A maker of motion drives needs a demonstrator for its trade-fair stands. It must show visitors that four electric axes can be kept in exact step. It is a free-standing machine in which two toothed wheels, in contrasting colours, travel along a line and turn in mesh without touching. They also part, spin alone and come back into mesh.

Visitors, children among them, stand right against it. They must see the motion from all sides but reach none of it. Anyone beside it must be able to stop it. Exhibition staff set it up on carpeted hall floors up to 15 mm out of level, indoors at 10 to 35 °C, and run it all day. A technician must be able to reach the electrics without moving the display.

The builder is a small special-machine shop with two fitters and no budget for dies or moulds.

| Item | Target or limit |
|---|---|
| Machines a year | 5 |
| Build cost | at most €9,000 each |
| Overall size, cord plugged in | at most 1,500 x 750 x 1,250 mm high |
| Footprint on the floor | at most 900 x 600 mm |
| Height of the display's floor | 750 to 950 mm |
| Mass | at most 90 kg |
| Anything lifted off by two people | at most 15 kg |
| Wheel diameter | at least 180 mm |
| Tooth overlap in mesh | at least 10 mm, no contact |
| Travel of the pair in mesh | at least 450 mm |
| Travel speed | at least 1.2 m/s |
| Wheel speed | at least 150 rpm, endless |
| Stop on demand | all axes within 0.1 s, teeth still clear |
| Push at the top edge without tipping | 120 N |
| Supply | 220 V, 600 W, earthed 10 A flat-pin socket |
| Electrical safety | IEC 60204-1 |

**Design reasoning**

**What the mesh demands**

1. **Wheels.** I take 200 mm over the tips, 150 mm at the roots and 16 teeth, run at 184 mm centres. The tips overlap by 200 − 184 = 16 mm and stay 184 − 100 − 75 = 9 mm off the roots. On the pitch line a tooth is about 15.2 mm wide, so each flank has (π × 184/16 − 2 × 15.2)/2 = 2.9 mm. I expect about 2.6 mm at the closest point, and room for 1.75 degrees of phase error; both are to be tested. The wheels are 5 mm acrylic, coloured right through.

2. **The stop sets the motors.** Cutting power at once would let the wheels coast out of phase and clash. So a stop first brakes all axes in step, then removes the power. I aim for 35 ms from full speed. A moving bridge, with its belt and its motor's rotor, counts as about 2.8 kg, so from 1.5 m/s it needs 2.8 × 1.5/0.035 = 120 N.

**Two wheels in one plane, on two belts**

3. **Belt, screw or linear motor.** At 1.2 m/s a ball screw of 20 mm lead turns at 3,600 rpm, over the 3,000 rpm of an ordinary servo. Linear motors need magnet tracks and scales on both axes, which the cost aim doesn't allow. A 3 mm pitch belt, 15 mm wide, on 20-tooth pulleys moves 60 mm a turn: 1,500 rpm at 1.5 m/s. A 400 W servo of 1.27 N m gives 1.27 × 2π/0.06 = 133 N continuously and 380 N at peak.

4. **Both bridges ride on both rails.** Each rail holds one belt, yet both wheels must lie in one plane ahead of the front rail. A blue wheel hung from the rear rail alone would overhang 220 + 41 = 261 mm from rollers 60 mm apart, and roller play would grow more than fourfold at the wheel. So each 8 mm aluminium bridge spans both rails, 220 mm apart, and is clamped to one belt.
   The blue bridge is pulled about 167 mm off its centre of mass. At peak force a roller sees 380 × 0.167/(2 × 0.06) = 530 N sideways, against a static rating of about 800 N. The height of the wheel head adds some axial load, so this is to be tested.

5. **Rail length.** Travel, wheel centres and bridge width add up to 520 + 184 + 96 = 800 mm. I take 900 mm, because the cable chains' bends need room at the ends. The rail is a catalogue guide with hardened shafts rolled in; five machines a year pay for no extrusion die.

6. **Motors between the rails.** Outside the rails they would only add depth. The rear module is the front one turned by 180 degrees, so one set of parts serves both. Between the end blocks there are 220 − 42 = 178 mm; mount and motor take 60 + 99 = 159 mm.

**Keeping the teeth apart**

7. **Wheel drive.** Wheel and face disc weigh 0.18 kg. Stopping them from 200 rpm in 35 ms takes ½ × 0.18 × 0.09² × 600 = 0.44 N m. A NEMA 23 stepper gives 0.8 N m at that speed and drives the hub directly. Servos would add cost and nothing a visitor sees. An inductive switch checks a steel finger once a turn.

8. **Last barriers.** A 164 mm rod on one bridge meets a pad on the other at 182 mm centres, where the teeth still clear. A switch sees that rod from 210 mm in, before the tips can meet at 200. At the outer ends, buffers of 5 J take the bridge's ½ × 2.8 × 1.5² = 3.2 J once its motor is off. Should it still push at peak, 380 × 0.016 = 6.1 J come on top; stronger buffers for that aren't in the model yet.

**Seen but not reached**

9. **Hood and deck.** A cemented hood of clear acrylic covers all four axes. Its hand slots have pockets behind them, closed by guards with 5 mm slots, too narrow for a finger. From behind, the wheels rise 248 − 172 = 76 mm over the drives' plugs, so their motion shows there too. Loose, the hood would lift at a push of 95 N, short of the brief's 120 N. So four tabs outside its rim are screwed down to the stand, two at the front and two at the back. The black acrylic deck lies on a 6 mm aluminium sub-plate, and the modules' feet stand on metal sleeves through it. Over 25 K the deck's ends outgrow the plate by 520 × 47 × 10⁻⁶ × 25 = 0.6 mm; the holes leave 1 mm round each sleeve. Windows in the sub-plate save about 2.8 kg.

10. **Stop loop.** Two latching buttons on the front corners and two switches under opposite corners of the hood lie in series with a contactor's coil. A capacitor holds the coil for at least 0.15 s, longer than the braking, then the contactor cuts all four drives. Only the start button runs the machine again. From the middle of the back, though, a stop button is √(608² + 539²) = 813 mm away, beyond reach: each back corner needs one too, not yet drawn.

**A wide top on a small footprint**

11. **Stand.** A profile frame would still need panels and many joints. Folded 1.2 mm steel carries the load and closes the stand at once. Its ends slope in by 30 degrees to meet the footprint. The front slopes in by 15 degrees, then flares out again under the knee. Without that flare the front feet would sit 164 mm ahead of the centre of mass, and 687 N × 164/1,130 = 100 N would tip the machine. With it the lever is 236 mm and the push 143 N.

**Cables**

Each wheel motor's lead and index lead run through a chain of 38 mm bend radius, then through the deck to the drives and the controller. The blue chain bends down through a bay in its bridge. Slide motor leads run under the deck. The sub-plate, door, floor, supplies and servo drives each have their own way on the earth bar.

**Making, at five a year**

- Stand, door, gear tray, lids: laser-cut sheet, folded where needed; the stand is welded and powder coated.
- Bridges, carriages, end blocks, mounts, posts: milled 6061, black anodised.
- Shafts, hubs, standoffs, bushes: turned.
- Wheels, deck, hood: laser-cut acrylic. Wheel bores and dowel holes are finished in a jig.
- Bought: guides, belts, pulleys, bearings, rollers, couplings, motors, drives, supplies, chains, buffers, sensors, fan.

**Assembly and service**

1. Weld and coat the stand; fit feet, inlet, buttons and hood switches, then the gear tray through the open back.
2. Fit the sub-plate with its stop blocks on six standoffs; add deck and sleeves.
3. Build each module: slot nuts, carriages, end blocks, pulleys, belt, lids, motor, feet.
4. Screw down the front module as datum; leave the rear one loose.
5. Fit buffers, dogs and bridges. Run the bridges end to end so that they draw the rear module parallel, then screw it down.
6. Fit chains and drives, and wire them.
7. Fit the wheels on their dowels, then the door, and test the earth. Put on the hood and screw it down, since its switches hold the drives off without it; test the stop loop, home the axes and teach the phase.

For service the door opens most of the back; the drives on the deck are reached with the hood off. A slide motor is drawn back 12 mm and leaves sideways, with the belt untouched.

**Check against the brief**

| Target | Verdict |
|---|---|
| 5 a year | met; no part needs a die or mould |
| €9,000 | not costed; to be priced before release, encoders included; served by catalogue guides, steppers, two like modules and laser-cut parts |
| Overall size | met: 1,310 x about 661 x 1,130 mm |
| Footprint | met: 797 x 543 mm |
| Display floor | met: 850 mm |
| 90 kg | about 70 kg estimated; to be weighed |
| Lifted part | met: hood, about 11 kg |
| Wheel 180 mm | met: 200 mm |
| Overlap, no contact | overlap met, 16 mm; no contact missed as long as the first three weak spots below stand; clearance in step to be tested |
| Travel in mesh | met: 500 mm between the limit sensors, 520 mm between the buffers |
| 1.2 m/s | met: 1.5 m/s |
| 150 rpm | met: 200 rpm |
| Stop in 0.1 s | 35 ms intended; to be tested |
| 120 N push | met: the machine as a whole holds 143 N forward and 152 N backward, from an estimated centre of mass. Loose, the hood would lift at 11 × 9.81 × 269/304 = 95 N, and its switches would then stop the machine. So it is screwed down to the stand at front and back, where (120 × 304 − 11 × 9.81 × 269)/538 = 14 N is enough to hold it; lifting it off takes a key |
| 220 V, 600 W | mechanical output at full rating is 2 × 133 × 1.5 + 33 = 432 W; input to be measured |
| IEC 60204-1 | not shown: earth, insulation, residual voltage and stop function are to be tested. It asks for yellow behind the red stop buttons, so each must get a yellow ring |
| Floor 15 mm out of level | met: the feet adjust over 31 mm |
| All day at 10 to 35 °C | not shown: the fan cools only the stand, and the hood has no vents but the guards' slots. How warm the drives in it get at 35 °C has to be worked out before release |

Weak spots, of which I accept only the last:
- The wheel motors have no encoders, so lost steps can make teeth touch before the index switch sees it. They must get them, with drives that steadily correct each wheel's angle and begin the stop of all axes well before it is half of 1.75 degrees out, since both wheels can err at once. This costs money, depth behind the motors and one more lead in each chain, and how far a wheel slips during the stop is to be tested. Which drives can do this, and how the blue chain takes a fourth lead, has to be worked out.
- A mains failure gives no controlled stop. The controller must sense it and brake all axes in step on stored charge; whether supplies and drives hold enough for the sensing and then 35 ms of braking has to be worked out.
- The pad between the bridges is only 6 mm thick; a hit at full speed may squash it enough for the teeth to touch. A harder one has to be found by test, with both bridges meeting at full speed, 2 × ½ × 2.8 × 1.5² = 6.3 J, and rod and dogs made strong enough for that sharper blow.
- The blue bridge is driven well off its centre of mass. This stands only if its rollers pass the test named under 4.

The model that follows has no cure for the first three yet. All three hold up its release, since each can let the teeth touch.

design.py (build123d, millimetres) builds the pieces and their assembly, and ends with product, the parts list, where each made piece names the folder of its shop programs. Its other words: bodies: what moves as one, the first standing still; joins: how the copies of a body hold; joints: a tree, each at 0 in the pose drawn; after: joints that move first; flexible: thin and springy; stops: copies that meet at the end of a range; loops: pins that close a linkage; couples: gears, screws, belts and cables; cables: drawn only; order: each copy with the way it comes from, and how far; show: about six seconds of the product at work; limp: a chain's hinge; in_place: wound, tied or threaded where it sits; yearly: how many are made in a year; spec: the ratings, loads, sizes and flows of such a product; drives: what moves each axis; tools: tool points with their payload; tolerances: datums, sizes and fits that matter, by piece. Part 1 of 3:

FILE: design.py
"""Four-axis synchronous-motion demonstrator: two belt modules, two bridges, two toothed wheels that mesh without touching."""
from math import atan2, cos, degrees, dist, pi, radians, sin, tan

from build123d import *


X, Y, Z = Vector(1, 0, 0), Vector(0, 1, 0), Vector(0, 0, 1)
SIDES = (-1, 1)


def corners(dx, dy):
    """Four points, dx and dy apart, about the origin."""
    return [(i * dx / 2, j * dy / 2) for i in SIDES for j in SIDES]


def polar(r, angle):
    return r * cos(radians(angle)), r * sin(radians(angle))


# ---- Holes for screws
PITCH = {3: 0.5, 4: 0.7, 5: 0.8, 6: 1.0}
CLEAR = {3: 3.4, 4: 4.5, 5: 5.5, 6: 6.6}
CSK_D = {3: 6.8, 5: 11.3, 6: 13.5}
CLINCH_HOLE = {3: 4.2, 4: 5.4, 6: 8.7}
LEAD_IN = 0.5

# ---- Levels over the floor
DECK_Z = 850
DECK_T = 10
SUB_T = 6
STANDOFF_D, STANDOFF_H = 18, 8
STAND_Z = DECK_Z - DECK_T - SUB_T - STANDOFF_H

# ---- Rail: a catalogue guide, cut to length, with its two shafts rolled in. From here to the drives, heights count from the deck's top.
RAIL_L, RAIL_W, RAIL_GAP = 900, 40, 220
RAIL_Z0, SHOULDER_Z, RAIL_Z1, HEAD_W = 5, 33, 45, 32
SLOT_Z, SLOT_MOUTH, SLOT_LIP, SLOT_W, SLOT_DEPTH = 19, 4.5, 2, 9, 7
CHANNEL_W, CHANNEL_Z = 21, 35.5
RAIL_WALL, PORT_SLIT = 2, 1.7
PORTS = [(s * 6.5, z) for z in (10, 30.5) for s in SIDES]
PORT_TAP = 13
GUIDE_D, GUIDE_Y, GUIDE_Z, GUIDE_PROUD = 6, 15, 40, 2.5
NUT_L = 10
SPARE_NUTS = [(351, 0), (430, RAIL_GAP), (441, RAIL_GAP)]  # parked in the front slots, each by a set screw

# ---- Feet
FOOT_L, FOOT_H, FOOT_WEB, FOOT_OUT, FOOT_LEDGE, FOOT_R = 72, 24, 4, 21, 8, 4
FOOT_RAIL_PITCH, FOOT_DECK_PITCH, FOOT_HOLE_Y = 35, 58, 13
FOOT_IDLE_X, FOOT_DRIVE_X = 401, 369
FOOT_BACK_X = (-275, 190)  # behind the front rail the feet make way for the limit sensors
SLEEVE_D, SLEEVE_HOLE, DECK_PLAY = 10, 12, 0.5  # the feet stand on metal sleeves, just clear of the acrylic

# ---- End blocks, pulleys and belt: HTD 3M, 20 teeth, 60 mm a turn
END_L, BLOCK_W, BLOCK_Z0, BLOCK_Z1, AXIS_Z = 50, 42, 3, 47, 31
LID_T, LID_SCREW_Y, LID_TAP = 1.5, 17, 6
BLOCK_L = END_L - LID_T
AXIS_X = END_L / 2
BLOCK_WALL, CHAMBER_W, WINDOW_W = 5, 26, 18
UPPER_WINDOW_Z, LOWER_WINDOW_Z, LOWER_WINDOW_H = 37, 22, 7
GUIDE_SEAT_D, GUIDE_SEAT_DEPTH = 6.3, 3
PLATE_T, PLATE_R, PLATE_EYE = 4, 2.5, 9
PLATE_HOLES = [(s * 17.5, SLOT_Z - AXIS_Z) for s in SIDES]
MOUNT_HOLES = PLATE_HOLES + [(x, -z) for x, z in PLATE_HOLES]  # upper pair
SHAFT_D, BEARING_D, BEARING_W, BEARING_PROUD = 8, 22, 7, 2  # 608
RECESS, RELIEF_D, RELIEF = BEARING_PROUD + 0.1, 15, 2.8
BEARING_Y = BLOCK_W / 2 + BEARING_PROUD - BEARING_W
SHAFT_FIT, FLAT, FLAT_L = 0.01, 0.5, 8
SHAFT_END = BEARING_Y + BEARING_W
BELT_PITCH, BELT_W, BELT_BACK, PULLEY_TEETH = 3, 15, 1.2, 20
PULLEY_D, PULLEY_W, PULLEY_FLANGE_D, GROOVE_D = 18.3, 21, 25, 1.9
LEAD = BELT_PITCH * PULLEY_TEETH
BELT_Z = AXIS_Z + PULLEY_D / 2
SPACER_D, SPACER_BORE, SPACER_L = 12, 8.2, BEARING_Y - PULLEY_W / 2

# ---- Slide motor: 60 mm servo frame, pilot 50, holes on a 70 circle, shaft 14 x 30
SERVO_W, SERVO_L, SERVO_FLANGE, SERVO_PILOT, SERVO_SHAFT, SERVO_SHAFT_L = 60, 99, 7, 50, 14, 30
SERVO_HOLES = [polar(35, 45 + 90 * k) for k in range(4)]
SERVO_PLUG_Z, STATOR_Z, STATOR_L = -52, -16, 46
COUPLING_D, COUPLING_L, COUPLING_HUB, COUPLING_Y = 30, 35, 11, 27  # jaw coupling; each shaft fills its hub and no more
SPIDER_W, SPIDER_BORE, SPIDER_CORE, JAWS = 10, 10, 15, 3
DRIVE_END = COUPLING_Y + COUPLING_HUB
MOUNT_L = COUPLING_Y + COUPLING_L - COUPLING_HUB + SERVO_SHAFT_L - BLOCK_W / 2
MOUNT_FLANGE, NECK_W, NECK_TOP = 10, 44, 19
MOUNT_WALL, MOUNT_BORE, MOUNT_PILOT_DEPTH, MOUNT_SEAT_Z, MOUNT_CBORE = 4.5, 32, 3.5, 51.5, 7.5
HATCH_W, HATCH_L, HATCH_Z, HATCH_R = 14, 31, 23.5, 4
GATE_W, GATE_Z = 14.6, 40  # drawn 12 back, the motor leaves sideways through this slot

# ---- Carriages
CAR_L, CAR_W, CAR_Z, CAR_UNDER, CAR_ROOF, ROOF_W = 80, 74, 56, 45, 46, 38
SKIRT_T, SKIRT_Z, CAR_TAP = 3, 34, 10
NOTCH_W, LEDGE_W, NOTCH_L, NOTCH_R, NOTCH_MOUTH_R = 32, 37, 14, 3.5, 3
ROLLER_X, ROLLER_Y, ROLLER_D, ROLLER_W, ROLLER_HUB, ROLLER_HUB_W = 30, 25, 17, 8, 9, 10  # SG15
BUSH_D, BUSH_H, BUSH_Z, ECCENTRIC, BUSH_PLAY, BUSH_CHAMFER = 11, 7.5, 48, 0.75, 0.05, 0.3
BUSH_PIN_D, BUSH_PIN_X, BUSH_PIN_DEPTH = 2, 3.6, 3
BRIDGE_PATTERN = corners(38, 58)
BAR_T, BAR_GAP, BAR_Z0, BAR_Z1, BAR_SCREW_Y, CAR_SCREW_Z = 7, 1, 38, 55.8, 33.5, 50.5
CAP_T = BAR_T + BAR_GAP
CLAMP_L, CLAMP_PLAY, TONGUE_R, TONGUE_ROOT_R, TONGUE_Z, RIB_W = 21, 0.5, 4, 3.2, 50, 15
TONGUE_W, CRADLE_W = LEDGE_W - CLAMP_PLAY, NOTCH_W - CLAMP_PLAY
CLAMP_HOLES = [(BAR_T - CLAMP_L / 2, s * 12) for s in SIDES]
CLAMP_CBORE, CLAMP_CBORE_DEPTH = 6, 3.5
KEEL_W, KEEL_Z, CRADLE_SLOT = 19.6, 36.3, 15.6
CRADLE_GROOVES = [BAR_T - CLAMP_L / 2 + BELT_PITCH * (k + 0.5) for k in range(-3, 3)]
GROOVE_Z = BELT_Z - 0.25

# ---- Travel, stops and limit sensors
BRIDGE_X = (96, 280)
TRAVEL = (-424, 96)  # the orange bridge to its buffer on the left, the blue to its buffer on the right
DOG_T, DOG_L, DOG_Z0, DOG_Z1, DOG_PITCH = 4, 40, 14, 55, 10
DOG_PIN_D, DOG_PIN_PITCH, DOG_PIN_L = 4, 26, 12
STRIKER_T, STRIKER_Z0, STRIKER_Z1, STRIKER_Y, FLAG_T, FLAG_L, FLAG_R = 12, 21.5, 43, 63, 2, 30, 3.5
STOP_L, STOP_T, STOP_PITCH, STOP_TAP, STOP_ROOM = 28, 20, 14, 16, 2
BUFFER_D, BUFFER_L, BUFFER_Y, BUFFER_Z, BUFFER_STUD = 20, 25, 53, 32, 10  # it takes 5 J at 750 N; a bridge at full speed brings 3.2 J
PAD_D, PAD_L, PAD_STUD = 8, 6, 6
LEAST_GAP, WARN_GAP = 182, 210  # between the wheels' axes: rod meets pad while the teeth still clear, and the gap switch trips before their tips can meet
ROD_D, ROD_L, ROD_STUD, ROD_TAP, TOMMY_D, TOMMY_Z = 10, LEAST_GAP - STRIKER_T - PAD_L, 20, 12, 3, 25
GAP_SWITCH_AT = (STRIKER_T / 2 + ROD_L - WARN_GAP, BUFFER_Y)
MESH_PLAY = BRIDGE_X[1] - BRIDGE_X[0] - LEAST_GAP
RANGES = [(TRAVEL[0], TRAVEL[1] + MESH_PLAY), (TRAVEL[0] - MESH_PLAY, TRAVEL[1])]
TRIP = 10  # the flag breaks the beam so far before the buffer
ANGLE_T, ANGLE_L, ANGLE_Z0, ANGLE_Z1, ANGLE_OUT, ANGLE_PITCH = 2, 24, 4, 25, 28, 12
FLAG_Y = CAR_W / 2 + FLAG_T / 2
SENSOR_X, SENSOR_PITCH = 4, 7

# ---- Bridges and wheel heads
BRIDGE_W, BRIDGE_T, BRIDGE_R = 96, 8, 3
BRIDGE_Z = CAR_Z + BRIDGE_T
BRIDGE_CBORE, BRIDGE_CBORE_DEPTH, BUSH_ACCESS_D = 8, 4.4, 10
POST_Y, POST_T, POST_W, POST_TOP_W, POST_SUNK = -19, 10, 80, 60, 2
POST_SCREWS, POST_TAP = (-28, 0, 28), 12
WHEEL_Z, WHEEL_Y = 148, -41
STEPPER_W, STEPPER_L, STEPPER_FLANGE, STEPPER_PILOT, STEPPER_SHAFT_L = 56.4, 56, 5, 38.1, 21  # NEMA 23
STEPPER_HOLES = corners(47.14, 47.14)
STEPPER_Y = POST_Y + POST_T / 2
INDEX_R, INDEX_D, INDEX_L, INDEX_GAP, FINGER_T, FINGER_W = 40, 8, 40, 1, 1, 10
HUB_D, HUB_T, HUB_BOSS, HUB_L, HUB_SET_Z, SPIGOT_D, SPIGOT_L = 50, 8, 22, 23, 12, 16, 4
SPIGOT_PLAY, HUB_PIN_D, HUB_PIN_L, HUB_PIN_PROUD, HUB_PIN_PLAY = 0.1, 3, 12, 5, 0.1
HUB_PIN_AT = polar(21, 30)  # off every line of symmetry, so that finger and wheel go on one way only
TIP_D, ROOT_D, TEETH, WHEEL_T = 200, 150, 16, 5
TOOTH_ROOT_W, TOOTH_WAIST, TOOTH_TIP_W = 17.5, (86, 9), 7
FACE_D, FACE_T = 147, 2
WHEEL_HOLES = [polar(18, 90 * k) for k in range(4)]
TOOTH_PHASE, ORANGE_TURN = -4, 28.5
WHEEL_TURN = (ORANGE_TURN, 4.5 * 360 / TEETH - ORANGE_TURN - 2 * TOOTH_PHASE)  # each tooth midway in its gap

# ---- Cable chains, 15 x 20 inside
CHAIN_W, CHAIN_H, CHAIN_PITCH, CHAIN_R, CHAIN_LINKS = 30, 20, 20, 38, 22
CHEEK_T, CHAIN_WALL, CROSSBAR_L, CHAIN_PIN_D, CHAIN_SWING = 2, 2, 13, 6, 31
CHAIN_Y, CHAIN_WAY = (84, 140), (1, -1)  # from the bend toward the ends
ANCHOR_X, RISER_X = (-104, 60), (0, -12)
BAY_L, BAY_W, BAY_R = 28, 38, 8  # at the right-hand buffer the second chain bends down through this bay in the bridge, clear of the slide motor
CHAIN_LUG, CHAIN_SCREWS = 12, 12
TAIL_L, TAIL_W, TAIL_Z0, TAIL_Z1, TIE_W, TIE_T = 9, 16, -5, -2.5, 2.5, 1  # the brackets' tongue for a cable tie
RISER_L, RISER_H = 24, 2 * CHAIN_R - BRIDGE_Z

# ---- Drives on the deck
SERVO_DRIVE, SERVO_DRIVES = (160, 55, 130), [(-282, 310), (-72, 310)]
STEP_DRIVE, STEP_DRIVES = (104, 33, 75), [(-450, 297), (-450, 339)]
EAR, EAR_T = 4.5, 4
HOODS_X, HOODS_W, HOOD_PLUG_T, HOOD_PLUG_H, HOOD_SCREW_Z, POWER_PLUG_X = (-42, 0), (30, 46), 16, 42, 27, 52
SEAM_W, SEAM_DEPTH, BEZEL_H, COVER_W, STEP_LID_H = 1, 0.6, 12, 18, 3
TERMINALS_X = (-22, 26)

# ---- Deck and sub-plate
DECK_L, DECK_Y0, DECK_Y1 = 1040, -117, 388
SUB_L, SUB_Y0, SUB_Y1 = 1032, -60, 386
STANDOFF_X = (-450, 24, 498)
STANDOFFS = [(x, y) for y in (-95, 374) for x in STANDOFF_X]
BOND_AT = (-108, 104)  # the sub-plate's earth screw
SUB_WINDOWS = [(-480, -250, 72, 172), (-235, -130, -25, 255), (-85, 40, -25, 255), (80, 300, 55, 255), (315, 480, 72, 172), (50, 480, 295, 350)]
FOOT_PLACES = [(-FOOT_DRIVE_X, 0, -1), (FOOT_IDLE_X, 0, -1), *[(x, 0, 1) for x in FOOT_BACK_X],
               *[(x, RAIL_GAP, side) for side in SIDES for x in (-FOOT_IDLE_X, FOOT_DRIVE_X)]]
FOOT_HOLES = [(x + s * FOOT_DECK_PITCH / 2, y + side * (RAIL_W / 2 + FOOT_HOLE_Y)) for x, y, side in FOOT_PLACES for s in SIDES]
ANCHOR_HOLES = [(x, y + s * CHAIN_SCREWS / 2) for x, y in zip(ANCHOR_X, CHAIN_Y) for s in SIDES]
DRIVE_HOLES = [(x + s * (size[0] / 2 + EAR), y) for size, spots in ((SERVO_DRIVE, SERVO_DRIVES), (STEP_DRIVE, STEP_DRIVES)) for x, y in spots for s in SIDES]
STOPS = [(x + end + s * STRIKER_T / 2, s) for x, end, s in zip(BRIDGE_X, TRAVEL, SIDES)]  # where a dog meets its buffer
STOP_PLACES = [(x + s * (BUFFER_L + STOP_L / 2), BUFFER_Y) for x, s in STOPS]
STOP_HOLES = [(x + s * STOP_PITCH / 2, y) for x, y in STOP_PLACES for s in SIDES]
BEAMS = [x + s * ((FLAG_L - STRIKER_T) / 2 - TRIP) for x, s in STOPS]
CHAIN_WAYS = [(x + w * 62, y) for x, y, w in zip(ANCHOR_X, CHAIN_Y, CHAIN_WAY)]  # cable holes
MOTOR_WAY_Y = BLOCK_W / 2 + MOUNT_L - SERVO_PLUG_Z
MOTOR_WAYS = [(-412, MOTOR_WAY_Y), (412, RAIL_GAP - MOTOR_WAY_Y)]
DRIVE_WAYS = [(-415, 371)] + [(x, 366) for x, _ in SERVO_DRIVES]
SENSOR_WAYS = [(x, 55) for x in BEAMS]
WAY_D, SENSOR_WAY_D, BUSHING_D = 24, 8, 28
CABLE_WAYS = CHAIN_WAYS + MOTOR_WAYS + DRIVE_WAYS + SENSOR_WAYS

# ---- Hood
HOOD_L, HOOD_Y0, HOOD_Y1, HOOD_H, HOOD_T, ROOF_T = 1160, -136, 402, 304, 5, 6
GRIP_L, GRIP_H, GRIP_Z = 110, 32, 78
GRIP_RIM, GRIP_RING_T, GRIP_CURL = 6, 20, 25  # a clear pocket behind each grip keeps hands from the belts; the fingers curl up in it behind the wall
GRIP_VENT_L, GRIP_VENTS = 36, 9
CLEAT, CLEAT_L = 8, 16
CLEATS_X, CLEATS_Z = (-410, -195, 195, 410), (140, 250)
HOOD_D, WALL_H, HOOD_Y = HOOD_Y1 - HOOD_Y0, HOOD_H - ROOF_T, (HOOD_Y0 + HOOD_Y1) / 2
HOOD_IN, HOOD_PLAY = HOOD_L / 2 - HOOD_T, 1
LOCATOR_OFF = HOOD_PLAY + PAD_D / 2  # the hood's back wall drops between them
LOCATORS = [(s * (HOOD_IN - LOCATOR_OFF), y) for s in SIDES for y in (HOOD_Y1 - HOOD_T - LOCATOR_OFF, HOOD_Y1 + LOCATOR_OFF)]
TAB_L, TAB_W, TAB_R, TAB_SCREW_OFF, TABS_X = 40, 16, 5, 8, (-200, 200)  # tabs outside the rim screw the hood down; loose, it would lift at a push of 95 N
TAB_HOLES = [(x, y) for y in (HOOD_Y0 - TAB_SCREW_OFF, HOOD_Y1 + TAB_SCREW_OFF) for x in TABS_X]

# ---- Stand
STAND_L, STAND_Y0, STAND_Y1, FRONT_LEAN, END_LEAN = 1310, -162, 428, 15, 30
SKIN_T, SKIN_R = 1.2, 3
EDGE_BREAK, BEND_LAND = 0.3, 1  # the skins' cut edges are broken on both sides, and run square so far past each bend
KNEE_Z, FLOOR_Z, FLOOR_T = 380, 40, 2
DROP = STAND_Z - KNEE_Z
PLINTH_L = STAND_L - 2 * DROP * tan(radians(END_LEAN))
PLINTH_Y = STAND_Y0 + DROP * tan(radians(FRONT_LEAN))
FLARE, TOE_H = 13, 30  # under the knee the front leans out again, so that the feet stand well ahead of the centre of mass
FLARE_H = KNEE_Z - FLOOR_Z - TOE_H
TOE_Y = PLINTH_Y - FLARE_H * tan(radians(FLARE))
STAND_RIB_T, STAND_RIB_H, STAND_RIB_OFF = 2, 25, 6.5  # under the standoffs' rims, beside their nuts
LEVELLERS = [(s * 365, y) for s in SIDES for y in (-86, 400)]
DOOR_L, DOOR_Z0, DOOR_KNEE, DOOR_Z1, DOOR_LAP, DOOR_SCREWS_OFF = 560, 80, 290, 775, 22, 12  # nearly the whole back comes off
DOOR_EARTH_AT, DOOR_VENT_Z = (-250, 115), 215
INLET_AT, INLET_CUT, INLET_PITCH, INLET_T = (-345, 200), (28, 48), 40, 3  # IEC 60320 C14 with switch and fuse, for two countersunk M3
INLET_HOLES = [(s * INLET_PITCH / 2, 0) for s in SIDES]
SOCKET_Y, SOCKET_DEPTH, INLET_PINS, CONNECTOR_L = -12, 14, [(-7, -13), (0, -9), (7, -13)], 36
PLUG_AT, PLUG_L = (-220, 465), 32  # the mains plug lies on the floor
FAN_AT, FAN_W, FAN_T, FAN_HOLES = (0, 620), 120, 25, corners(105, 105)
BUTTON_X, BUTTON_HOLE = 608, 22.5  # on the top beside the hood
STOP_BUTTONS, START_BUTTON = [(s * BUTTON_X, -110) for s in SIDES], (BUTTON_X, -50)
HOOD_SWITCH_X, HOOD_SWITCH_HOLES = 545, [(s * 11, -14) for s in SIDES]
HOOD_SWITCHES = [(-HOOD_SWITCH_X, HOOD_Y0 + HOOD_T / 2), (HOOD_SWITCH_X, HOOD_Y1 - HOOD_T / 2)]  # at opposite corners: whichever edge the hood tips on, one opens
SWITCH_HOLES = [(x + s * dx, y + s * dy) for (x, y), s in zip(HOOD_SWITCHES, SIDES) for dx, dy in HOOD_SWITCH_HOLES]
VENT_W, VENT_PITCH = 5, 10

# ---- Gear tray in the stand
TRAY_L, TRAY_W, TRAY_H, TRAY_LIP, TRAY_T, TRAY_Y = 500, 260, 20, 22, 1.5, 220
TRAY_Z = FLOOR_Z + FLOOR_T + TRAY_H
TRAY_HOLES = corners(440, TRAY_W + TRAY_LIP + 4)
SUPPLY_36, SUPPLY_36_AT, SUPPLY_36_HOLES = (215, 115, 30), (-20, -60), corners(150, 50)
SUPPLY_24, SUPPLY_24_AT, SUPPLY_24_HOLES = (99, 97, 30), (-20, 68), [(s * 27.5, 0) for s in SIDES]
CONTACTOR, CONTACTOR_AT = (45, 72, 80), (-200, -55)
STRIP, STRIP_AT, STRIP_PITCH = (24, 42, 18), (-200, 65), 18
EARTH_BAR, EARTH_BAR_AT, EARTH_WAYS, EARTH_PITCH = (10, 72, 12), (-135, 66), 8, 8.5
EARTH_AT = (-330, 330)
BOARD_L, BOARD_W, BOARD_T, BOARD_AT, BOARD_LIFT = 130, 90, 1.6, (170, 55), 10
BOARD_HOLES = corners(BOARD_L - 10, BOARD_W - 10) + [(2, 26), (-5, -26)]
AXIS_PLUGS, INPUT_PLUGS = ("X1", "X2", "R1", "R2"), ("X1-", "X2+", "GAP", "START", "I1", "I2")
LOOP_SWITCHES, LOOP_PITCH = ("STOP1", "STOP2", "HOOD1", "HOOD2"), 2.5  # each takes two pins of the plug LOOP, a JST XA of eight ways
BOARD_PLUGS = {"24V": (-57, 15), "FAN": (-57, -5), "COIL": (-57, -20), "LOOP": (57, 16),
               **{name: (-24 + 22 * k, -37) for k, name in enumerate(AXIS_PLUGS)},
               **{name: (-38 + 16 * k, 37) for k, name in enumerate(INPUT_PLUGS)}}


# ======================================================================== features that many pieces use
def brick(xs, ys, zs, mode=Mode.ADD):
    """A box between the limits given."""
    with Locations((min(xs), min(ys), min(zs))):
        Box(abs(xs[1] - xs[0]), abs(ys[1] - ys[0]), abs(zs[1] - zs[0]), align=Align.MIN, mode=mode)


def span(size, middle=0):
    return middle - size / 2, middle + size / 2


def rods(points, way, d, length, mode=Mode.ADD):
    """A cylinder from each point along way."""
    with Locations(*[Plane(p, z_dir=way) for p in points]):
        Cylinder(d / 2, length, align=(Align.CENTER, Align.CENTER, Align.MIN), mode=mode)


def holes(points, way, d, depth):
    rods(points, way, d, depth, Mode.SUBTRACT)


def sinks(points, way, d):
    """A 90 degree countersink or lead-in, d across at the face."""
    with Locations(*[Plane(p, z_dir=way) for p in points]):
        Cone(d / 2, 0, d / 2, align=(Align.CENTER, Align.CENTER, Align.MIN), mode=Mode.SUBTRACT)


def tapped(points, way, size, depth):
    """Blind threads, with the core drilled three pitches further."""
    holes(points, way, size, depth)
    holes(points, way, size - PITCH[size], depth + 3 * PITCH[size])


def circles(points, d):
    """Round holes in the sketch."""
    with Locations(*points):
        Circle(d / 2, mode=Mode.SUBTRACT)


def at_z(points, z):
    return [(x, y, z) for x, y in points]


def mirrored(half):
    """A closed outline from its right half."""
    return half + [(-x, y) for x, y in reversed(half)]


def k_factor(t, r):
    return 0.38 if r <= t else 0.43 if r <= 3 * t else 0.5


def allowance(angle, t, r):
    """The length of flat that a bend takes."""
    return radians(abs(angle)) * (r + k_factor(t, r) * t)


def setback(angle, r):
    """From the sharp corner of a face with radius r to where its bend begins."""
    return r * tan(radians(abs(angle) / 2))


def folded(blank, t, r, bends):
    """Sheet metal: the blank, bent about lines along x; what lies at y = 0 stays flat. bends: (y where the bend begins, angle), with y rising."""
    hinge = lambda y, angle: Vector(0, y, t + r if angle > 0 else -r)
    fold = lambda y, angle: Location(hinge(y, angle)) * Rotation(angle, 0, 0) * Location(-hinge(y, angle) - Y * allowance(angle, t, r))
    box, place, start = blank.bounding_box(), Location(), blank.bounding_box().min.Y - 1
    for y, angle in bends:
        if y < 0:
            place = fold(y, angle).inverse() * place
    with BuildPart() as sheet:
        for y, angle in [*bends, (box.max.Y + 1, 0)]:
            strip = blank.face() & Face.make_rect(box.size.X + 2, y - start, Plane((box.center().X, (y + start) / 2, 0)))
            for face in strip.faces():
                add(place * Solid.extrude(face, Z * t))
            if angle:
                for edge in strip.edges().group_by(Axis.Y)[-1]:
                    add(place * Solid.revolve(Face.extrude(edge, Z * t), abs(angle), Axis(hinge(y, angle), X if angle > 0 else -X)))
                start, place = y + allowance(angle, t, r), place * fold(y, angle)
    return sheet.part


def plate(blank, t):
    with BuildPart() as flat:
        extrude(blank, t, dir=Z)
    return flat.part


def deburred(skin):
    """A skin of the stand with its cut edges broken. Round holes stay square: clinch parts need that, and heads or bushings cover the others."""
    across = lambda edge: abs(edge.length - SKIN_T) < 1e-4
    with BuildPart() as sheet:
        add(skin)
        cuts = [face for face in sheet.faces() if any(map(across, face.edges()))]
        chamfer([edge for face in cuts for edge in face.edges() if not across(edge) and not edge.is_closed], EDGE_BREAK)
    return sheet.part


# ======================================================================== the module
def rail_section():
    """Across the rail: y, z. Ports are at the core size of M4."""
    w, head, lip, floor = RAIL_W / 2, HEAD_W / 2, RAIL_W / 2 - SLOT_LIP, RAIL_W / 2 - SLOT_DEPTH
    (mouth0, mouth1), (slot0, slot1) = span(SLOT_MOUTH, SLOT_Z), span(SLOT_W, SLOT_Z)
    room = floor - RAIL_WALL
    with BuildSketch() as section:
        Polygon(*mirrored([(w, RAIL_Z0), (w, mouth0), (lip, mouth0), (lip, slot0), (floor, slot0), (floor, slot1), (lip, slot1), (lip, mouth1), (w, mouth1),
                           (w, SHOULDER_Z), (head, SHOULDER_Z), (head, RAIL_Z1), (CHANNEL_W / 2, RAIL_Z1), (CHANNEL_W / 2, CHANNEL_Z)]), align=None)
        fillet([v for v in section.vertices() if v.Y in (RAIL_Z0, SHOULDER_Z, RAIL_Z1, CHANNEL_Z)], 1)
        fillet([v for v in section.vertices() if slot0 <= v.Y <= slot1], 0.5)
        circles([(s * GUIDE_Y, GUIDE_Z) for s in SIDES], GUIDE_D)
        with Locations((0, SLOT_Z + 1)):  # the belt returns here
            RectangleRounded(2 * room, 12, 1, mode=Mode.SUBTRACT)
        with Locations((0, (RAIL_Z0 + CHANNEL_Z) / 2)):
            RectangleRounded(5.5, CHANNEL_Z - RAIL_Z0 - 2 * RAIL_WALL, 1, mode=Mode.SUBTRACT)
        with Locations(*[(s * (room + lip) / 2, z) for s in SIDES for z in ((RAIL_Z0 + slot0) / 2, (slot1 + SHOULDER_Z) / 2)]):
            RectangleRounded(lip - room, slot0 - RAIL_Z0 - 2 * RAIL_WALL, 1.5, mode=Mode.SUBTRACT)
        circles(PORTS, 4 - PITCH[4])
        with Locations(*[(y, SLOT_Z + 1.25) for y, _ in PORTS[:2]]):
            Rectangle(PORT_SLIT, PORTS[2][1] - PORTS[0][1], mode=Mode.SUBTRACT)
    return section.sketch


def make_rail():
    with BuildPart() as rail:
        extrude(Plane.YZ * rail_section(), RAIL_L / 2, both=True)
        for s in SIDES:
            holes([(s * RAIL_L / 2, y, z) for y, z in PORTS], -s * X, 4, PORT_TAP)
    return rail.part


def make_guide_shaft():
    with BuildPart() as shaft:
        Cylinder(GUIDE_D / 2, RAIL_L + 2 * GUIDE_PROUD, rotation=(0, 90, 0))
    return shaft.part


def make_foot():
    """y = 0 is the rail's side; the rail stands on the ledge."""
    with BuildPart() as foot:
        with BuildSketch(Plane.XY.offset(DECK_PLAY)):
            with Locations((0, (FOOT_LEDGE - FOOT_OUT) / 2)):
                RectangleRounded(FOOT_L, FOOT_OUT + FOOT_LEDGE, FOOT_R)
        extrude(amount=RAIL_Z0 - DECK_PLAY)
        brick(span(FOOT_L), (-FOOT_WEB, 0), (RAIL_Z0, FOOT_H))
        fillet(foot.edges().filter_by(Axis.Y).group_by(Axis.Z)[-1], FOOT_R)
        holes([(s * FOOT_RAIL_PITCH / 2, 0, SLOT_Z) for s in SIDES], -Y, CLEAR[4], FOOT_WEB)
        holes([(s * FOOT_DECK_PITCH / 2, -FOOT_HOLE_Y, 0) for s in SIDES], Z, CLEAR[5], RAIL_Z0)
    return foot.part


def make_end_block():
    """x = 0 lies on the rail's end. Both bearing seats are one bore."""
    with BuildPart() as block:
        brick((0, BLOCK_L), span(BLOCK_W), (BLOCK_Z0, BLOCK_Z1))
        brick((BLOCK_WALL, BLOCK_L), span(CHAMBER_W), (BLOCK_Z0, BLOCK_Z1), Mode.SUBTRACT)
        with BuildSketch(Plane.YZ):
            with Locations((0, BLOCK_Z1)):
                RectangleRounded(WINDOW_W, 2 * (BLOCK_Z1 - UPPER_WINDOW_Z), 2.5)
            with Locations((0, LOWER_WINDOW_Z)):
                RectangleRounded(WINDOW_W, LOWER_WINDOW_H, 2.5)
        extrude(amount=BLOCK_WALL, mode=Mode.SUBTRACT)
        holes([(0, y, z) for y, z in PORTS], X, CLEAR[4], BLOCK_WALL)
        holes([(0, s * GUIDE_Y, GUIDE_Z) for s in SIDES], X, GUIDE_SEAT_D, GUIDE_SEAT_DEPTH)
        holes([(AXIS_X, -BLOCK_W / 2, AXIS_Z)], Y, BEARING_D, BLOCK_W)
        holes([(AXIS_X + x, -BLOCK_W / 2, AXIS_Z + z) for x, z in MOUNT_HOLES], Y, 4, BLOCK_W)
        for s in SIDES:
            sinks([(AXIS_X, s * BLOCK_W / 2, AXIS_Z)], -s * Y, BEARING_D + 2 * LEAD_IN)
        tapped([(BLOCK_L, s * LID_SCREW_Y, AXIS_Z) for s in SIDES], -X, 3, LID_TAP)
    return block.part


def make_side_plate():
    """About the pulley's axis; its recess centres on the bearing and holds the outer ring in."""
    with BuildPart() as side:
        with BuildSketch():
            with Locations((0, (BLOCK_Z0 + BLOCK_Z1) / 2 - AXIS_Z)):
                RectangleRounded(END_L, BLOCK_Z1 - BLOCK_Z0, PLATE_R)
            circles([(0, 0)], PLATE_EYE)
            circles(PLATE_HOLES, CLEAR[4])
        extrude(amount=PLATE_T)
        holes([(0, 0, 0)], Z, BEARING_D, RECESS)
        holes([(0, 0, 0)], Z, RELIEF_D, RELIEF)
    return side.part


LID_BENDS = [(BLOCK_Z1 - BLOCK_Z0 - LID_T + 0.7, 90)]
LID_HOLES = [(s * LID_SCREW_Y, AXIS_Z - BLOCK_Z0) for s in SIDES]


def lid_blank():
    """From the block's lower outer edge, up its end and over its top."""
    length = LID_BENDS[0][0] + allowance(90, LID_T, LID_T) + BLOCK_L - LID_T
    with BuildSketch() as blank:
        RectangleRounded(BLOCK_W - 0.4, length, 1.5, align=(Align.CENTER, Align.MIN))
        circles(LID_HOLES, CLEAR[3])
    return blank.sketch


def make_lid():
    return folded(lid_blank(), LID_T, LID_T, LID_BENDS)


def make_pulley_shaft(end):
    """Along z, about the belt's middle, with a flat for the pulley's set screw."""
    with BuildPart() as shaft:
        rods([(0, 0, -SHAFT_END)], Z, SHAFT_D - SHAFT_FIT, SHAFT_END + end)
        chamfer(shaft.edges().filter_by(GeomType.CIRCLE), LEAD_IN)
        brick(span(SHAFT_D), (SHAFT_D / 2 - FLAT, SHAFT_D), span(FLAT_L), Mode.SUBTRACT)
    return shaft.part


def make_drive_shaft():
    return make_pulley_shaft(DRIVE_END)


def make_idler_shaft():
    return make_pulley_shaft(SHAFT_END)


def make_ring(outside, bore, length):
    with BuildPart() as ring:
        with BuildSketch():
            Circle(outside / 2)
            circles([(0, 0)], bore)
        extrude(amount=length)
    return ring.part


def make_pulley_spacer():
    return make_ring(SPACER_D, SPACER_BORE, SPACER_L)


def make_deck_sleeve():
    return make_ring(SLEEVE_D, CLEAR[5], DECK_T + DECK_PLAY)


def make_motor_mount():
    """About the pulley's axis; z = 0 lies on the end block. The hatch, on the inner side, reaches the coupling's clamp screws."""
    low = BLOCK_Z0 - AXIS_Z
    with BuildPart() as mount:
        with BuildSketch():
            with Locations((0, (NECK_TOP + low) / 2)):
                RectangleRounded(NECK_W, NECK_TOP - low, PLATE_R)
        extrude(amount=MOUNT_L - MOUNT_FLANGE)
        with BuildSketch(Plane.XY.offset(MOUNT_L)):
            RectangleRounded(SERVO_W, SERVO_W, 3)
            circles(SERVO_HOLES, 5)
        extrude(amount=-MOUNT_FLANGE)
        top = [(0, 0, MOUNT_L)]
        holes(top, -Z, SERVO_PILOT, MOUNT_PILOT_DEPTH)
        holes(top, -Z, MOUNT_BORE, MOUNT_L - MOUNT_WALL)
        holes(top, -Z, RELIEF_D, MOUNT_L)
        holes([(0, 0, 0)], Z, BEARING_D, RECESS)
        holes(at_z(MOUNT_HOLES, 0), Z, CLEAR[4], MOUNT_L)
        holes(at_z(MOUNT_HOLES, MOUNT_SEAT_Z), Z, MOUNT_CBORE, MOUNT_L)
        with BuildSketch(Plane.YZ):
            with Locations((0, HATCH_Z)):
                RectangleRounded(HATCH_W, HATCH_L, HATCH_R)
        extrude(amount=-NECK_W / 2, mode=Mode.SUBTRACT)
        brick((0, SERVO_W / 2), span(GATE_W), (GATE_Z, MOUNT_L), Mode.SUBTRACT)
    return mount.part


# ======================================================================== carriages
FIXED_ROLLERS = [(s * ROLLER_X, -ROLLER_Y) for s in SIDES]
SET_ROLLERS = [(s * ROLLER_X, ROLLER_Y) for s in SIDES]
BUSHES = [(x - ECCENTRIC, y) for x, y in SET_ROLLERS]
DOG_SCREWS, DOG_PINS = ([(s * pitch / 2, CAR_W / 2, CAR_SCREW_Z) for s in SIDES] for pitch in (DOG_PITCH, DOG_PIN_PITCH))


def make_carriage():
    with BuildPart() as carriage:
        brick(span(CAR_L), span(CAR_W), (SKIRT_Z, CAR_Z))
        brick(span(CAR_L), span(CAR_W - 2 * SKIRT_T), (SKIRT_Z, CAR_UNDER), Mode.SUBTRACT)
        brick(span(CAR_L), span(ROOF_W), (SKIRT_Z, CAR_ROOF), Mode.SUBTRACT)
        for width, floor in ((LEDGE_W, TONGUE_Z), (NOTCH_W, CAR_ROOF)):
            with BuildSketch(Plane.XY.offset(CAR_Z)):
                with Locations(*[(s * CAR_L / 2, 0) for s in SIDES]):
                    RectangleRounded(2 * NOTCH_L, width, NOTCH_R)
            extrude(amount=floor - CAR_Z, mode=Mode.SUBTRACT)
        with BuildSketch(Plane.XY.offset(CAR_Z)) as mouths:  # room for the roots of the tongues
            with Locations(*corners(CAR_L - NOTCH_MOUTH_R, LEDGE_W + NOTCH_MOUTH_R)):
                Rectangle(NOTCH_MOUTH_R, NOTCH_MOUTH_R)
            circles(corners(CAR_L - 2 * NOTCH_MOUTH_R, LEDGE_W + 2 * NOTCH_MOUTH_R), 2 * NOTCH_MOUTH_R)
        extrude(mouths.sketch, TONGUE_Z - CAR_Z, mode=Mode.SUBTRACT)
        holes(at_z(FIXED_ROLLERS, CAR_UNDER), Z, 5, CAR_Z)
        holes(at_z(BUSHES, CAR_UNDER), Z, CLEAR[6], CAR_Z)
        holes(at_z(BUSHES, BUSH_Z), Z, BUSH_D, CAR_Z)
        holes(at_z(BRIDGE_PATTERN, CAR_UNDER), Z, 4, CAR_Z)
        for s in SIDES:
            tapped([(s * CAR_L / 2, t * BAR_SCREW_Y, CAR_SCREW_Z) for t in SIDES], -s * X, 3, CAR_TAP)
        tapped(DOG_SCREWS, -Y, 4, CAR_TAP)
        holes(DOG_PINS, -Y, DOG_PIN_D, CAR_TAP)
    return carriage.part


def make_eccentric_bush():
    """Turned by a pin in the small hole, it brings its roller up to the shaft; the roller's screw then locks it."""
    with BuildPart() as bush:
        rods([(0, 0, 0)], Z, BUSH_D - BUSH_PLAY, BUSH_H)
        chamfer(bush.edges().filter_by(GeomType.CIRCLE), BUSH_CHAMFER)
        holes([(ECCENTRIC, 0, 0)], Z, 5, BUSH_H)
        holes([(-BUSH_PIN_X, 0, BUSH_H)], -Z, BUSH_PIN_D, BUSH_PIN_DEPTH)
    return bush.part


def make_end_cap():
    """Closes the roller pockets of an idle carriage; x = 0 lies on the carriage."""
    with BuildPart() as cap:
        with BuildSketch(Plane.YZ):
            with Locations((0, (BAR_Z0 + BAR_Z1) / 2)):
                Rectangle(CAR_W, BAR_Z1 - BAR_Z0)
            with Locations((0, BAR_Z0)):
                RectangleRounded(ROOF_W + 2, 2 * (CAR_ROOF - BAR_Z0), 3.5, mode=Mode.SUBTRACT)
            circles([(s * BAR_SCREW_Y, CAR_SCREW_Z) for s in SIDES], CLEAR[3])
        extrude(amount=CAP_T)
    return cap.part


def clamp_outline(width):
    """What slides in the carriage's notch, from above."""
    with BuildSketch() as tongue:
        with Locations((BAR_T - CLAMP_L / 2, 0)):
            Rectangle(CLAMP_L, width)
        fillet(tongue.vertices().group_by(Axis.X)[0], TONGUE_R)
    return tongue.sketch


def make_tension_bar():
    """Its rib keeps the belt's end in the cradle; two screws draw it toward the carriage. The tongue, between ledges and bridge, takes the belt's tilt."""
    with BuildPart() as bar:
        with BuildSketch(Plane.XY.offset(BAR_Z1)) as plan:
            add(clamp_outline(TONGUE_W))
            Rectangle(BAR_T, CAR_W, align=(Align.MIN, Align.CENTER))
            fillet([v for v in plan.vertices() if dist((v.X, abs(v.Y)), (0, TONGUE_W / 2)) < 0.1], TONGUE_ROOT_R)
        extrude(amount=BAR_Z0 - BAR_Z1)
        brick((-CLAMP_L, 0), span(CAR_W), (BAR_Z0, TONGUE_Z), Mode.SUBTRACT)
        brick((0, BAR_T), span(ROOF_W + 2), (BAR_Z0, TONGUE_Z), Mode.SUBTRACT)
        brick((BAR_T - CLAMP_L, BAR_T), span(RIB_W), (BELT_Z + BELT_BACK, TONGUE_Z))
        holes(at_z(CLAMP_HOLES, BAR_Z1), -Z, CLEAR[3], BAR_Z1 - TONGUE_Z)
        holes(at_z(CLAMP_HOLES, BAR_Z1), -Z, CLAMP_CBORE, CLAMP_CBORE_DEPTH)
        holes([(0, s * BAR_SCREW_Y, CAR_SCREW_Z) for s in SIDES], X, CLEAR[3], BAR_T)
    return bar.part


def make_belt_cradle():
    """Six cross grooves take the belt's teeth."""
    with BuildPart() as cradle:
        extrude(Plane.XY.offset(CAR_ROOF) * clamp_outline(CRADLE_W), TONGUE_Z - CAR_ROOF)
        brick((BAR_T - CLAMP_L, BAR_T), span(KEEL_W), (KEEL_Z, CAR_ROOF))
        brick((-CLAMP_L, BAR_T), span(CRADLE_SLOT), (BELT_Z, TONGUE_Z), Mode.SUBTRACT)
        holes([(x, -KEEL_W / 2, GROOVE_Z) for x in CRADLE_GROOVES], Y, GROOVE_D, KEEL_W)
        holes(at_z(CLAMP_HOLES, CAR_ROOF), Z, 3, TONGUE_Z)
    return cradle.part


def make_dog():
    """In its place on the front carriage. The fin meets the buffer, in line with the bridge's centre of mass; the blade under it is the sensor's flag."""
    skirt = CAR_W / 2
    with BuildPart() as dog:
        with BuildSketch(Plane.XZ.offset(-skirt - DOG_T)) as outline:
            Polygon(*mirrored([(FLAG_L / 2, DOG_Z0), (FLAG_L / 2, STRIKER_Z0), (DOG_L / 2, STRIKER_Z0), (DOG_L / 2, DOG_Z1)]), align=None)
            fillet([v for v in outline.vertices() if dist((abs(v.X), v.Y), (FLAG_L / 2, STRIKER_Z0)) < 0.1], FLAG_R)
        extrude(amount=DOG_T)
        brick(span(STRIKER_T), (skirt + DOG_T, STRIKER_Y), (STRIKER_Z0, STRIKER_Z1))
        brick(span(DOG_L), (skirt + FLAG_T, skirt + DOG_T), (DOG_Z0, STRIKER_Z0), Mode.SUBTRACT)
        holes(DOG_SCREWS, Y, CLEAR[4], DOG_T)
        holes(DOG_PINS, Y, DOG_PIN_D, DOG_T)
        holes([(-STRIKER_T / 2, BUFFER_Y, BUFFER_Z)], X, 4, STRIKER_T)
    return dog.part


def make_bumper_rod():
    """Stands out from the orange bridge's dog toward the pad on the blue one's, and is the gap switch's target. A bar in the cross hole tightens it."""
    with BuildPart() as rod:
        rods([(0, 0, 0)], Z, ROD_D, ROD_L)
        chamfer(rod.edges().filter_by(GeomType.CIRCLE), LEAD_IN)
        tapped([(0, 0, 0)], Z, 4, ROD_TAP)
        holes([(-ROD_D / 2, 0, TOMMY_Z)], X, TOMMY_D, ROD_D)
    return rod.part


def make_stop_block():
    """Stands on the sub-plate, screwed from below; the buffer goes into its +x face."""
    with BuildPart() as stop:
        brick(span(STOP_L), span(STOP_T), (-DECK_T, STRIKER_Z1))
        tapped([(s * STOP_PITCH / 2, 0, -DECK_T) for s in SIDES], Z, 6, STOP_TAP)
        tapped([(STOP_L / 2, 0, BUFFER_Z)], -X, 6, BUFFER_STUD + 2)
    return stop.part


ANGLE_BENDS = [(ANGLE_Z1 - ANGLE_Z0 - 2 * ANGLE_T, 90)]
ANGLE_FOOT = ANGLE_BENDS[0][0] + allowance(90, ANGLE_T, ANGLE_T) - 2 * ANGLE_T  # add the distance from the rail for y in the blank
ANGLE_TAPS = [(SENSOR_X, FLAG_Y - RAIL_W / 2 + s * SENSOR_PITCH / 2) for s in SIDES]


def sensor_angle_blank(taps=True):
    """From the top edge down the rail's side, then out."""
    with BuildSketch() as blank:
        RectangleRounded(ANGLE_L, ANGLE_FOOT + ANGLE_OUT, 2, align=(Align.CENTER, Align.MIN))
        circles([(s * ANGLE_PITCH / 2, ANGLE_Z1 - SLOT_Z) for s in SIDES], CLEAR[4])
        if taps:
            circles([(x, ANGLE_FOOT + out) for x, out in ANGLE_TAPS], 3)
    return blank.sketch


def make_sensor_angle():
    return folded(sensor_angle_blank(), ANGLE_T, ANGLE_T, ANGLE_BENDS)


# ======================================================================== bridges and wheel heads
BRIDGE_HOLES = [(x, y + rail) for rail in (0, RAIL_GAP) for x, y in BRIDGE_PATTERN]
BUSH_ACCESS = [(x, y + rail) for rail in (0, RAIL_GAP) for x, y in BUSHES]
RISER_HOLES = [(0, s * CHAIN_SCREWS / 2) for s in SIDES]
BRIDGE_TAPS = [(x + off, y + lane) for off, lane in zip(RISER_X, CHAIN_Y) for x, y in RISER_HOLES]
POST_Z = BRIDGE_Z - POST_SUNK


def make_bridge():
    """Rides on both rails. The groove squares the motor post; the eccentric bushes are set through the large holes."""
    with BuildPart() as bridge:
        with BuildSketch(Plane.XY.offset(CAR_Z)):
            with Locations((0, RAIL_GAP / 2)):
                RectangleRounded(BRIDGE_W, RAIL_GAP + CAR_W, BRIDGE_R)
            with Locations((BRIDGE_W / 2, CHAIN_Y[1])):
                RectangleRounded(2 * BAY_L, BAY_W, BAY_R, mode=Mode.SUBTRACT)
            circles(BRIDGE_HOLES, CLEAR[4])
            circles(BUSH_ACCESS, BUSH_ACCESS_D)
            circles(BRIDGE_TAPS, 4)
            circles([GAP_SWITCH_AT], INDEX_D)
            circles([(x, POST_Y) for x in POST_SCREWS], CLEAR[5])
        extrude(amount=BRIDGE_T)
        brick(span(BRIDGE_W), span(POST_T + 0.2, POST_Y), (POST_Z, BRIDGE_Z), Mode.SUBTRACT)
        holes(at_z(BRIDGE_HOLES, BRIDGE_Z), -Z, BRIDGE_CBORE, BRIDGE_CBORE_DEPTH)
        sinks([(x, POST_Y, CAR_Z) for x in POST_SCREWS], Z, CSK_D[5])
    return bridge.part


def make_motor_post():
    """About the wheel's axis; z = 0 is the face for the NEMA 23 motor."""
    base, top = POST_Z - WHEEL_Z, POST_TOP_W / 2
    with BuildPart() as post:
        with BuildSketch() as outline:
            Polygon(*mirrored([(POST_W / 2, base), (POST_W / 2, base + 20), (top, -top), (top, top)]), align=None)
            fillet(outline.vertices().group_by(Axis.Y)[-1], 5)
            fillet(outline.vertices().filter_by_position(Axis.Y, base + 1, -top), 20)
            circles([(0, 0)], STEPPER_PILOT)
            circles(STEPPER_HOLES, 4)
            circles([(0, -INDEX_R)], INDEX_D)
        extrude(amount=POST_T)
        sinks([(0, 0, 0)], Z, STEPPER_PILOT + 2 * LEAD_IN)
        tapped([(x, base, POST_T / 2) for x in POST_SCREWS], Y, 5, POST_TAP)
    return post.part


def make_hub():
    """z = 0 is the flange's front; the spigot centres finger and wheel, and a dowel clocks them."""
    spigot = (SPIGOT_D - SPIGOT_PLAY) / 2
    with BuildPart() as hub:
        with BuildSketch(Plane.XZ) as half:
            Polygon((SHAFT_D / 2, -HUB_L), (HUB_BOSS / 2, -HUB_L), (HUB_BOSS / 2, -HUB_T), (HUB_D / 2, -HUB_T), (HUB_D / 2, 0),
                    (spigot, 0), (spigot, SPIGOT_L), (SHAFT_D / 2, SPIGOT_L), align=None)
            chamfer([v for v in half.vertices() if v.X == HUB_D / 2 or v.Y in (-HUB_L, SPIGOT_L)], LEAD_IN)
        revolve(axis=Axis.Z)
        holes(at_z(WHEEL_HOLES, 0), -Z, 4, HUB_T)
        holes([(*HUB_PIN_AT, 0)], -Z, HUB_PIN_D, HUB_T)
        for way in (X, Y):
            holes([(0, 0, -HUB_SET_Z)], way, 4, HUB_BOSS)
    return hub.part


def hub_holes(finished):
    """The laser leaves the centre under size, and the dowel's hole to the jig."""
    circles([(0, 0)], SPIGOT_D if finished else SPIGOT_D - 1)
    circles(WHEEL_HOLES, CLEAR[4])
    if finished:
        circles([HUB_PIN_AT], HUB_PIN_D + HUB_PIN_PLAY)


def finger_blank(finished=True):
    with BuildSketch() as blank:
        Circle(HUB_D / 2)
        RectangleRounded(INDEX_R + FINGER_W / 2, FINGER_W, 2, align=(Align.MIN, Align.CENTER))
        hub_holes(finished)
    return blank.sketch


def make_index_finger():
    return plate(finger_blank(), FINGER_T)


def wheel_blank(finished=True):
    root, tip = (ROOT_D / 2 - 1, TOOTH_ROOT_W / 2), (TIP_D / 2, TOOTH_TIP_W / 2)
    with BuildSketch() as tooth:
        with BuildLine():
            ThreePointArc(root, TOOTH_WAIST, tip)
            mirror(about=Plane.XZ)
            for x, y in (root, tip):
                Line((x, y), (x, -y))
        make_face()
        fillet(tooth.vertices().group_by(Axis.X)[-1], 3)
    with BuildSketch() as blank:
        Circle(ROOT_D / 2)
        with PolarLocations(0, TEETH, TOOTH_PHASE):
            add(tooth.sketch)
        hub_holes(finished)
    return blank.sketch


def make_wheel():
    return plate(wheel_blank(), WHEEL_T)


def face_blank():
    with BuildSketch() as blank:
        Circle(FACE_D / 2)
        circles(WHEEL_HOLES, CLEAR[4])
    return blank.sketch


def make_face_disc():
    return plate(face_blank(), FACE_T)


def make_chain_riser():
    with BuildPart() as riser:
        with BuildSketch():
            RectangleRounded(RISER_L, CHAIN_W, 2)
            circles(RISER_HOLES, CLEAR[4])
        extrude(amount=RISER_H)
    return riser.part


# ======================================================================== deck and hood
def deck_blank():
    """The holes are wide, since acrylic grows more than the plate under it."""
    with BuildSketch() as blank:
        with Locations((0, (DECK_Y0 + DECK_Y1) / 2)):
            RectangleRounded(DECK_L, DECK_Y1 - DECK_Y0, 3)
        circles(FOOT_HOLES, SLEEVE_HOLE)
        circles(ANCHOR_HOLES + DRIVE_HOLES + SENSOR_WAYS, SENSOR_WAY_D)
        with Locations(*STOP_PLACES):
            RectangleRounded(STOP_L + 2 * STOP_ROOM, STOP_T + 2 * STOP_ROOM, STOP_ROOM, mode=Mode.SUBTRACT)
        circles(CHAIN_WAYS + MOTOR_WAYS + DRIVE_WAYS, WAY_D)
    return blank.sketch


def make_deck():
    return plate(deck_blank(), DECK_T)


def sub_plate_blank():
    with BuildSketch() as blank:
        with Locations((0, (SUB_Y0 + SUB_Y1) / 2)):
            RectangleRounded(SUB_L, SUB_Y1 - SUB_Y0, 5)
        with Locations(*[(x, y - STANDOFF_D / 2) for x, y in STANDOFFS[:3]]):
            SlotOverall(80, STANDOFF_D, rotation=90, align=(Align.MIN, Align.CENTER))
        for x0, x1, y0, y1 in SUB_WINDOWS:
            with Locations(((x0 + x1) / 2, (y0 + y1) / 2)):
                RectangleRounded(x1 - x0, y1 - y0, 10, mode=Mode.SUBTRACT)
        with Locations(*[(x, SUB_Y1) for x, _ in DRIVE_WAYS]):
            SlotOverall(70, WAY_D + 2, rotation=90, mode=Mode.SUBTRACT)
        circles(SENSOR_WAYS, WAY_D)
        circles(STANDOFFS + STOP_HOLES, CLEAR[6])
    return blank.sketch

def make_sub_plate():
    with BuildPart() as sub:
        extrude(sub_plate_blank(), SUB_T)
        holes(at_z(FOOT_HOLES + [BOND_AT], 0), Z, 5, SUB_T)
        holes(at_z(ANCHOR_HOLES + DRIVE_HOLES, 0), Z, 4, SUB_T)
        sinks(at_z(STANDOFFS, SUB_T), -Z, CSK_D[6])
    return sub.part


def make_standoff():
    with BuildPart() as standoff:
        rods([(0, 0, 0)], Z, STANDOFF_D, STANDOFF_H)
        chamfer(standoff.edges().filter_by(GeomType.CIRCLE), LEAD_IN)
        holes([(0, 0, 0)], Z, CLEAR[6], STANDOFF_H)
    return standoff.part


def pane(length, width, grip=False):
    with BuildSketch() as blank:
        Rectangle(length, width, align=(Align.CENTER, Align.MIN))
        if grip:
            with Locations((0, GRIP_Z)):
                SlotOverall(GRIP_L, GRIP_H, mode=Mode.SUBTRACT)
    return blank.sketch


def make_hood_side():
    return plate(pane(HOOD_L, WALL_H), HOOD_T)


def make_hood_end():
    return plate(pane(HOOD_D - 2 * HOOD_T, WALL_H, grip=True), HOOD_T)


def grip_pocket(grow, mode=Mode.ADD):
    """From the slot's lower edge to well above its upper one."""
    with Locations((0, GRIP_CURL / 2)):
        RectangleRounded(GRIP_L + 2 * grow, GRIP_H + GRIP_CURL + 2 * grow, GRIP_H / 2 + grow, mode=mode)


def grip_ring_blank():
    with BuildSketch() as blank:
        grip_pocket(GRIP_RIM)
        grip_pocket(0, Mode.SUBTRACT)
    return blank.sketch


def make_grip_ring():
    return plate(grip_ring_blank(), GRIP_RING_T)


def grip_guard_blank():
    with BuildSketch() as blank:
        grip_pocket(GRIP_RIM)
        with Locations((0, GRIP_CURL / 2)), GridLocations(VENT_PITCH, 0, GRIP_VENTS, 1):
            SlotOverall(GRIP_VENT_L, VENT_W, rotation=90, mode=Mode.SUBTRACT)
    return blank.sketch


def make_grip_guard():
    return plate(grip_guard_blank(), HOOD_T)


def make_hood_roof():
    return plate(pane(HOOD_L, HOOD_D), ROOF_T)


def make_hood_cleat():
    return plate(pane(CLEAT_L, CLEAT), CLEAT)


def hood_tab_blank():
    """y = 0 lies on the hood's wall. The hole is wide, since acrylic grows more than the stand."""
    with BuildSketch() as blank:
        Rectangle(TAB_L, TAB_W, align=(Align.CENTER, Align.MIN))
        fillet(blank.vertices().group_by(Axis.Y)[-1], TAB_R)
        circles([(0, TAB_SCREW_OFF)], CLEAR[5])
    return blank.sketch


def make_hood_tab():
    return plate(hood_tab_blank(), ROOF_T)


# ======================================================================== the stand
def shifted(points, by):
    return [(x + by[0], y + by[1]) for x, y in points]


TOP_RUN = STAND_Y1 - STAND_Y0 - setback(90 + FRONT_LEAN, SKIN_R + SKIN_T)
FRONT_START = TOP_RUN + allowance(90 + FRONT_LEAN, SKIN_T, SKIN_R)
KNEE = FRONT_LEAN + FLARE
FRONT_END = FRONT_START + DROP / cos(radians(FRONT_LEAN)) - setback(90 + FRONT_LEAN, SKIN_R + SKIN_T) - setback(KNEE, SKIN_R)
FLARE_END = FRONT_END + allowance(KNEE, SKIN_T, SKIN_R) + FLARE_H / cos(radians(FLARE)) - setback(KNEE, SKIN_R) - setback(FLARE, SKIN_R + SKIN_T)
SHELL_BENDS = [(TOP_RUN, 90 + FRONT_LEAN), (FRONT_END, -KNEE), (FLARE_END, FLARE)]


def shell_blank():
    """Top, sloping front, flared plinth and toe in one; y runs from the back edge."""
    length = FLARE_END + allowance(FLARE, SKIN_T, SKIN_R) + TOE_H - setback(FLARE, SKIN_R + SKIN_T)
    from_back = lambda points: [(x, STAND_Y1 - y) for x, y in points]
    with BuildSketch() as blank:
        Polygon(*mirrored([(STAND_L / 2, 0), (STAND_L / 2, FRONT_START + BEND_LAND), (PLINTH_L / 2 + 1, FRONT_END - BEND_LAND), (PLINTH_L / 2 + 1, length)]), align=None)
        circles(from_back(STANDOFFS), CLINCH_HOLE[6])
        circles(from_back(LOCATORS + TAB_HOLES), CLINCH_HOLE[4])
        circles(from_back(CABLE_WAYS), BUSHING_D)
        circles(from_back(HOOD_SWITCHES), 7)
        circles(from_back(SWITCH_HOLES), CLEAR[3])
        circles(from_back([*STOP_BUTTONS, START_BUTTON]), BUTTON_HOLE)
    return blank.sketch


def make_stand_shell():
    return deburred(folded(shell_blank(), SKIN_T, SKIN_R, SHELL_BENDS))


END_BENDS = [(KNEE_Z - FLOOR_Z - setback(END_LEAN, SKIN_R), -END_LEAN)]


def stand_end_blank(hand):
    """Fits inside the shell; x runs from the back edge, y up from the floor."""
    lean, slope = radians(END_LEAN), tan(radians(FRONT_LEAN))
    start = END_BENDS[0][0] + allowance(END_LEAN, SKIN_T, SKIN_R)
    rise = DROP - SKIN_T * (1 + sin(lean))
    top = start - setback(END_LEAN, SKIN_R) + rise / cos(lean)
    toe, low, nick = STAND_Y1 - TOE_Y - SKIN_T, STAND_Y1 - PLINTH_Y - SKIN_T / cos(radians(FLARE)), 2 * SKIN_R
    high = low + (rise - nick * cos(lean)) * slope
    with BuildSketch() as blank:
        outline = (0, 0), (toe, 0), (toe, TOE_H), (low, END_BENDS[0][0] - BEND_LAND), (low, start + BEND_LAND), (high, top - nick), (high - nick, top), (0, top)
        Polygon(*[(hand * x, y) for x, y in outline][::hand], align=None)
    return blank.sketch


def make_stand_end_right():
    return deburred(folded(stand_end_blank(1), SKIN_T, SKIN_R, END_BENDS))


def make_stand_end_left():
    return deburred(folded(stand_end_blank(-1), SKIN_T, SKIN_R, END_BENDS))


def stand_rib_blank():
    """Carries the top from back to front; x runs from the back edge, y up to the top's underside."""
    lean, nick = radians(FRONT_LEAN), 2 * SKIN_R
    front = lambda down: STAND_Y1 - STAND_Y0 - SKIN_T / cos(lean) - (SKIN_T + down) * tan(lean)
    with BuildSketch() as blank:
        Polygon((0, 0), (0, -STAND_RIB_H), (front(STAND_RIB_H), -STAND_RIB_H), (front(nick), -nick), (front(0) - nick, 0), align=None)
    return blank.sketch


def make_stand_rib():
    return plate(stand_rib_blank(), STAND_RIB_T)


def door_corners(grow):
    """The right half of the opening in the back, grown all round; above its knee it follows the stand's end."""
    side, lean = DOOR_L / 2 + grow, radians(END_LEAN)
    knee, top = DOOR_KNEE - setback(END_LEAN, grow), DOOR_Z1 + grow
    return [(side, DOOR_Z0 - grow), (side, knee), (side + (top - knee) * tan(lean), top)]


def door_outline(grow, r):
    with BuildSketch() as outline:
        Polygon(*mirrored(door_corners(grow)), align=None)
        fillet(outline.vertices(), r)
    return outline.sketch


def door_holes():
    low, knee, top = door_corners(DOOR_SCREWS_OFF)
    return [(0, low[1]), *mirrored([low, knee, ((knee[0] + top[0]) / 2, (knee[1] + top[1]) / 2), top, (top[0] / 3, top[1])])]


DOOR_HOLES = door_holes()
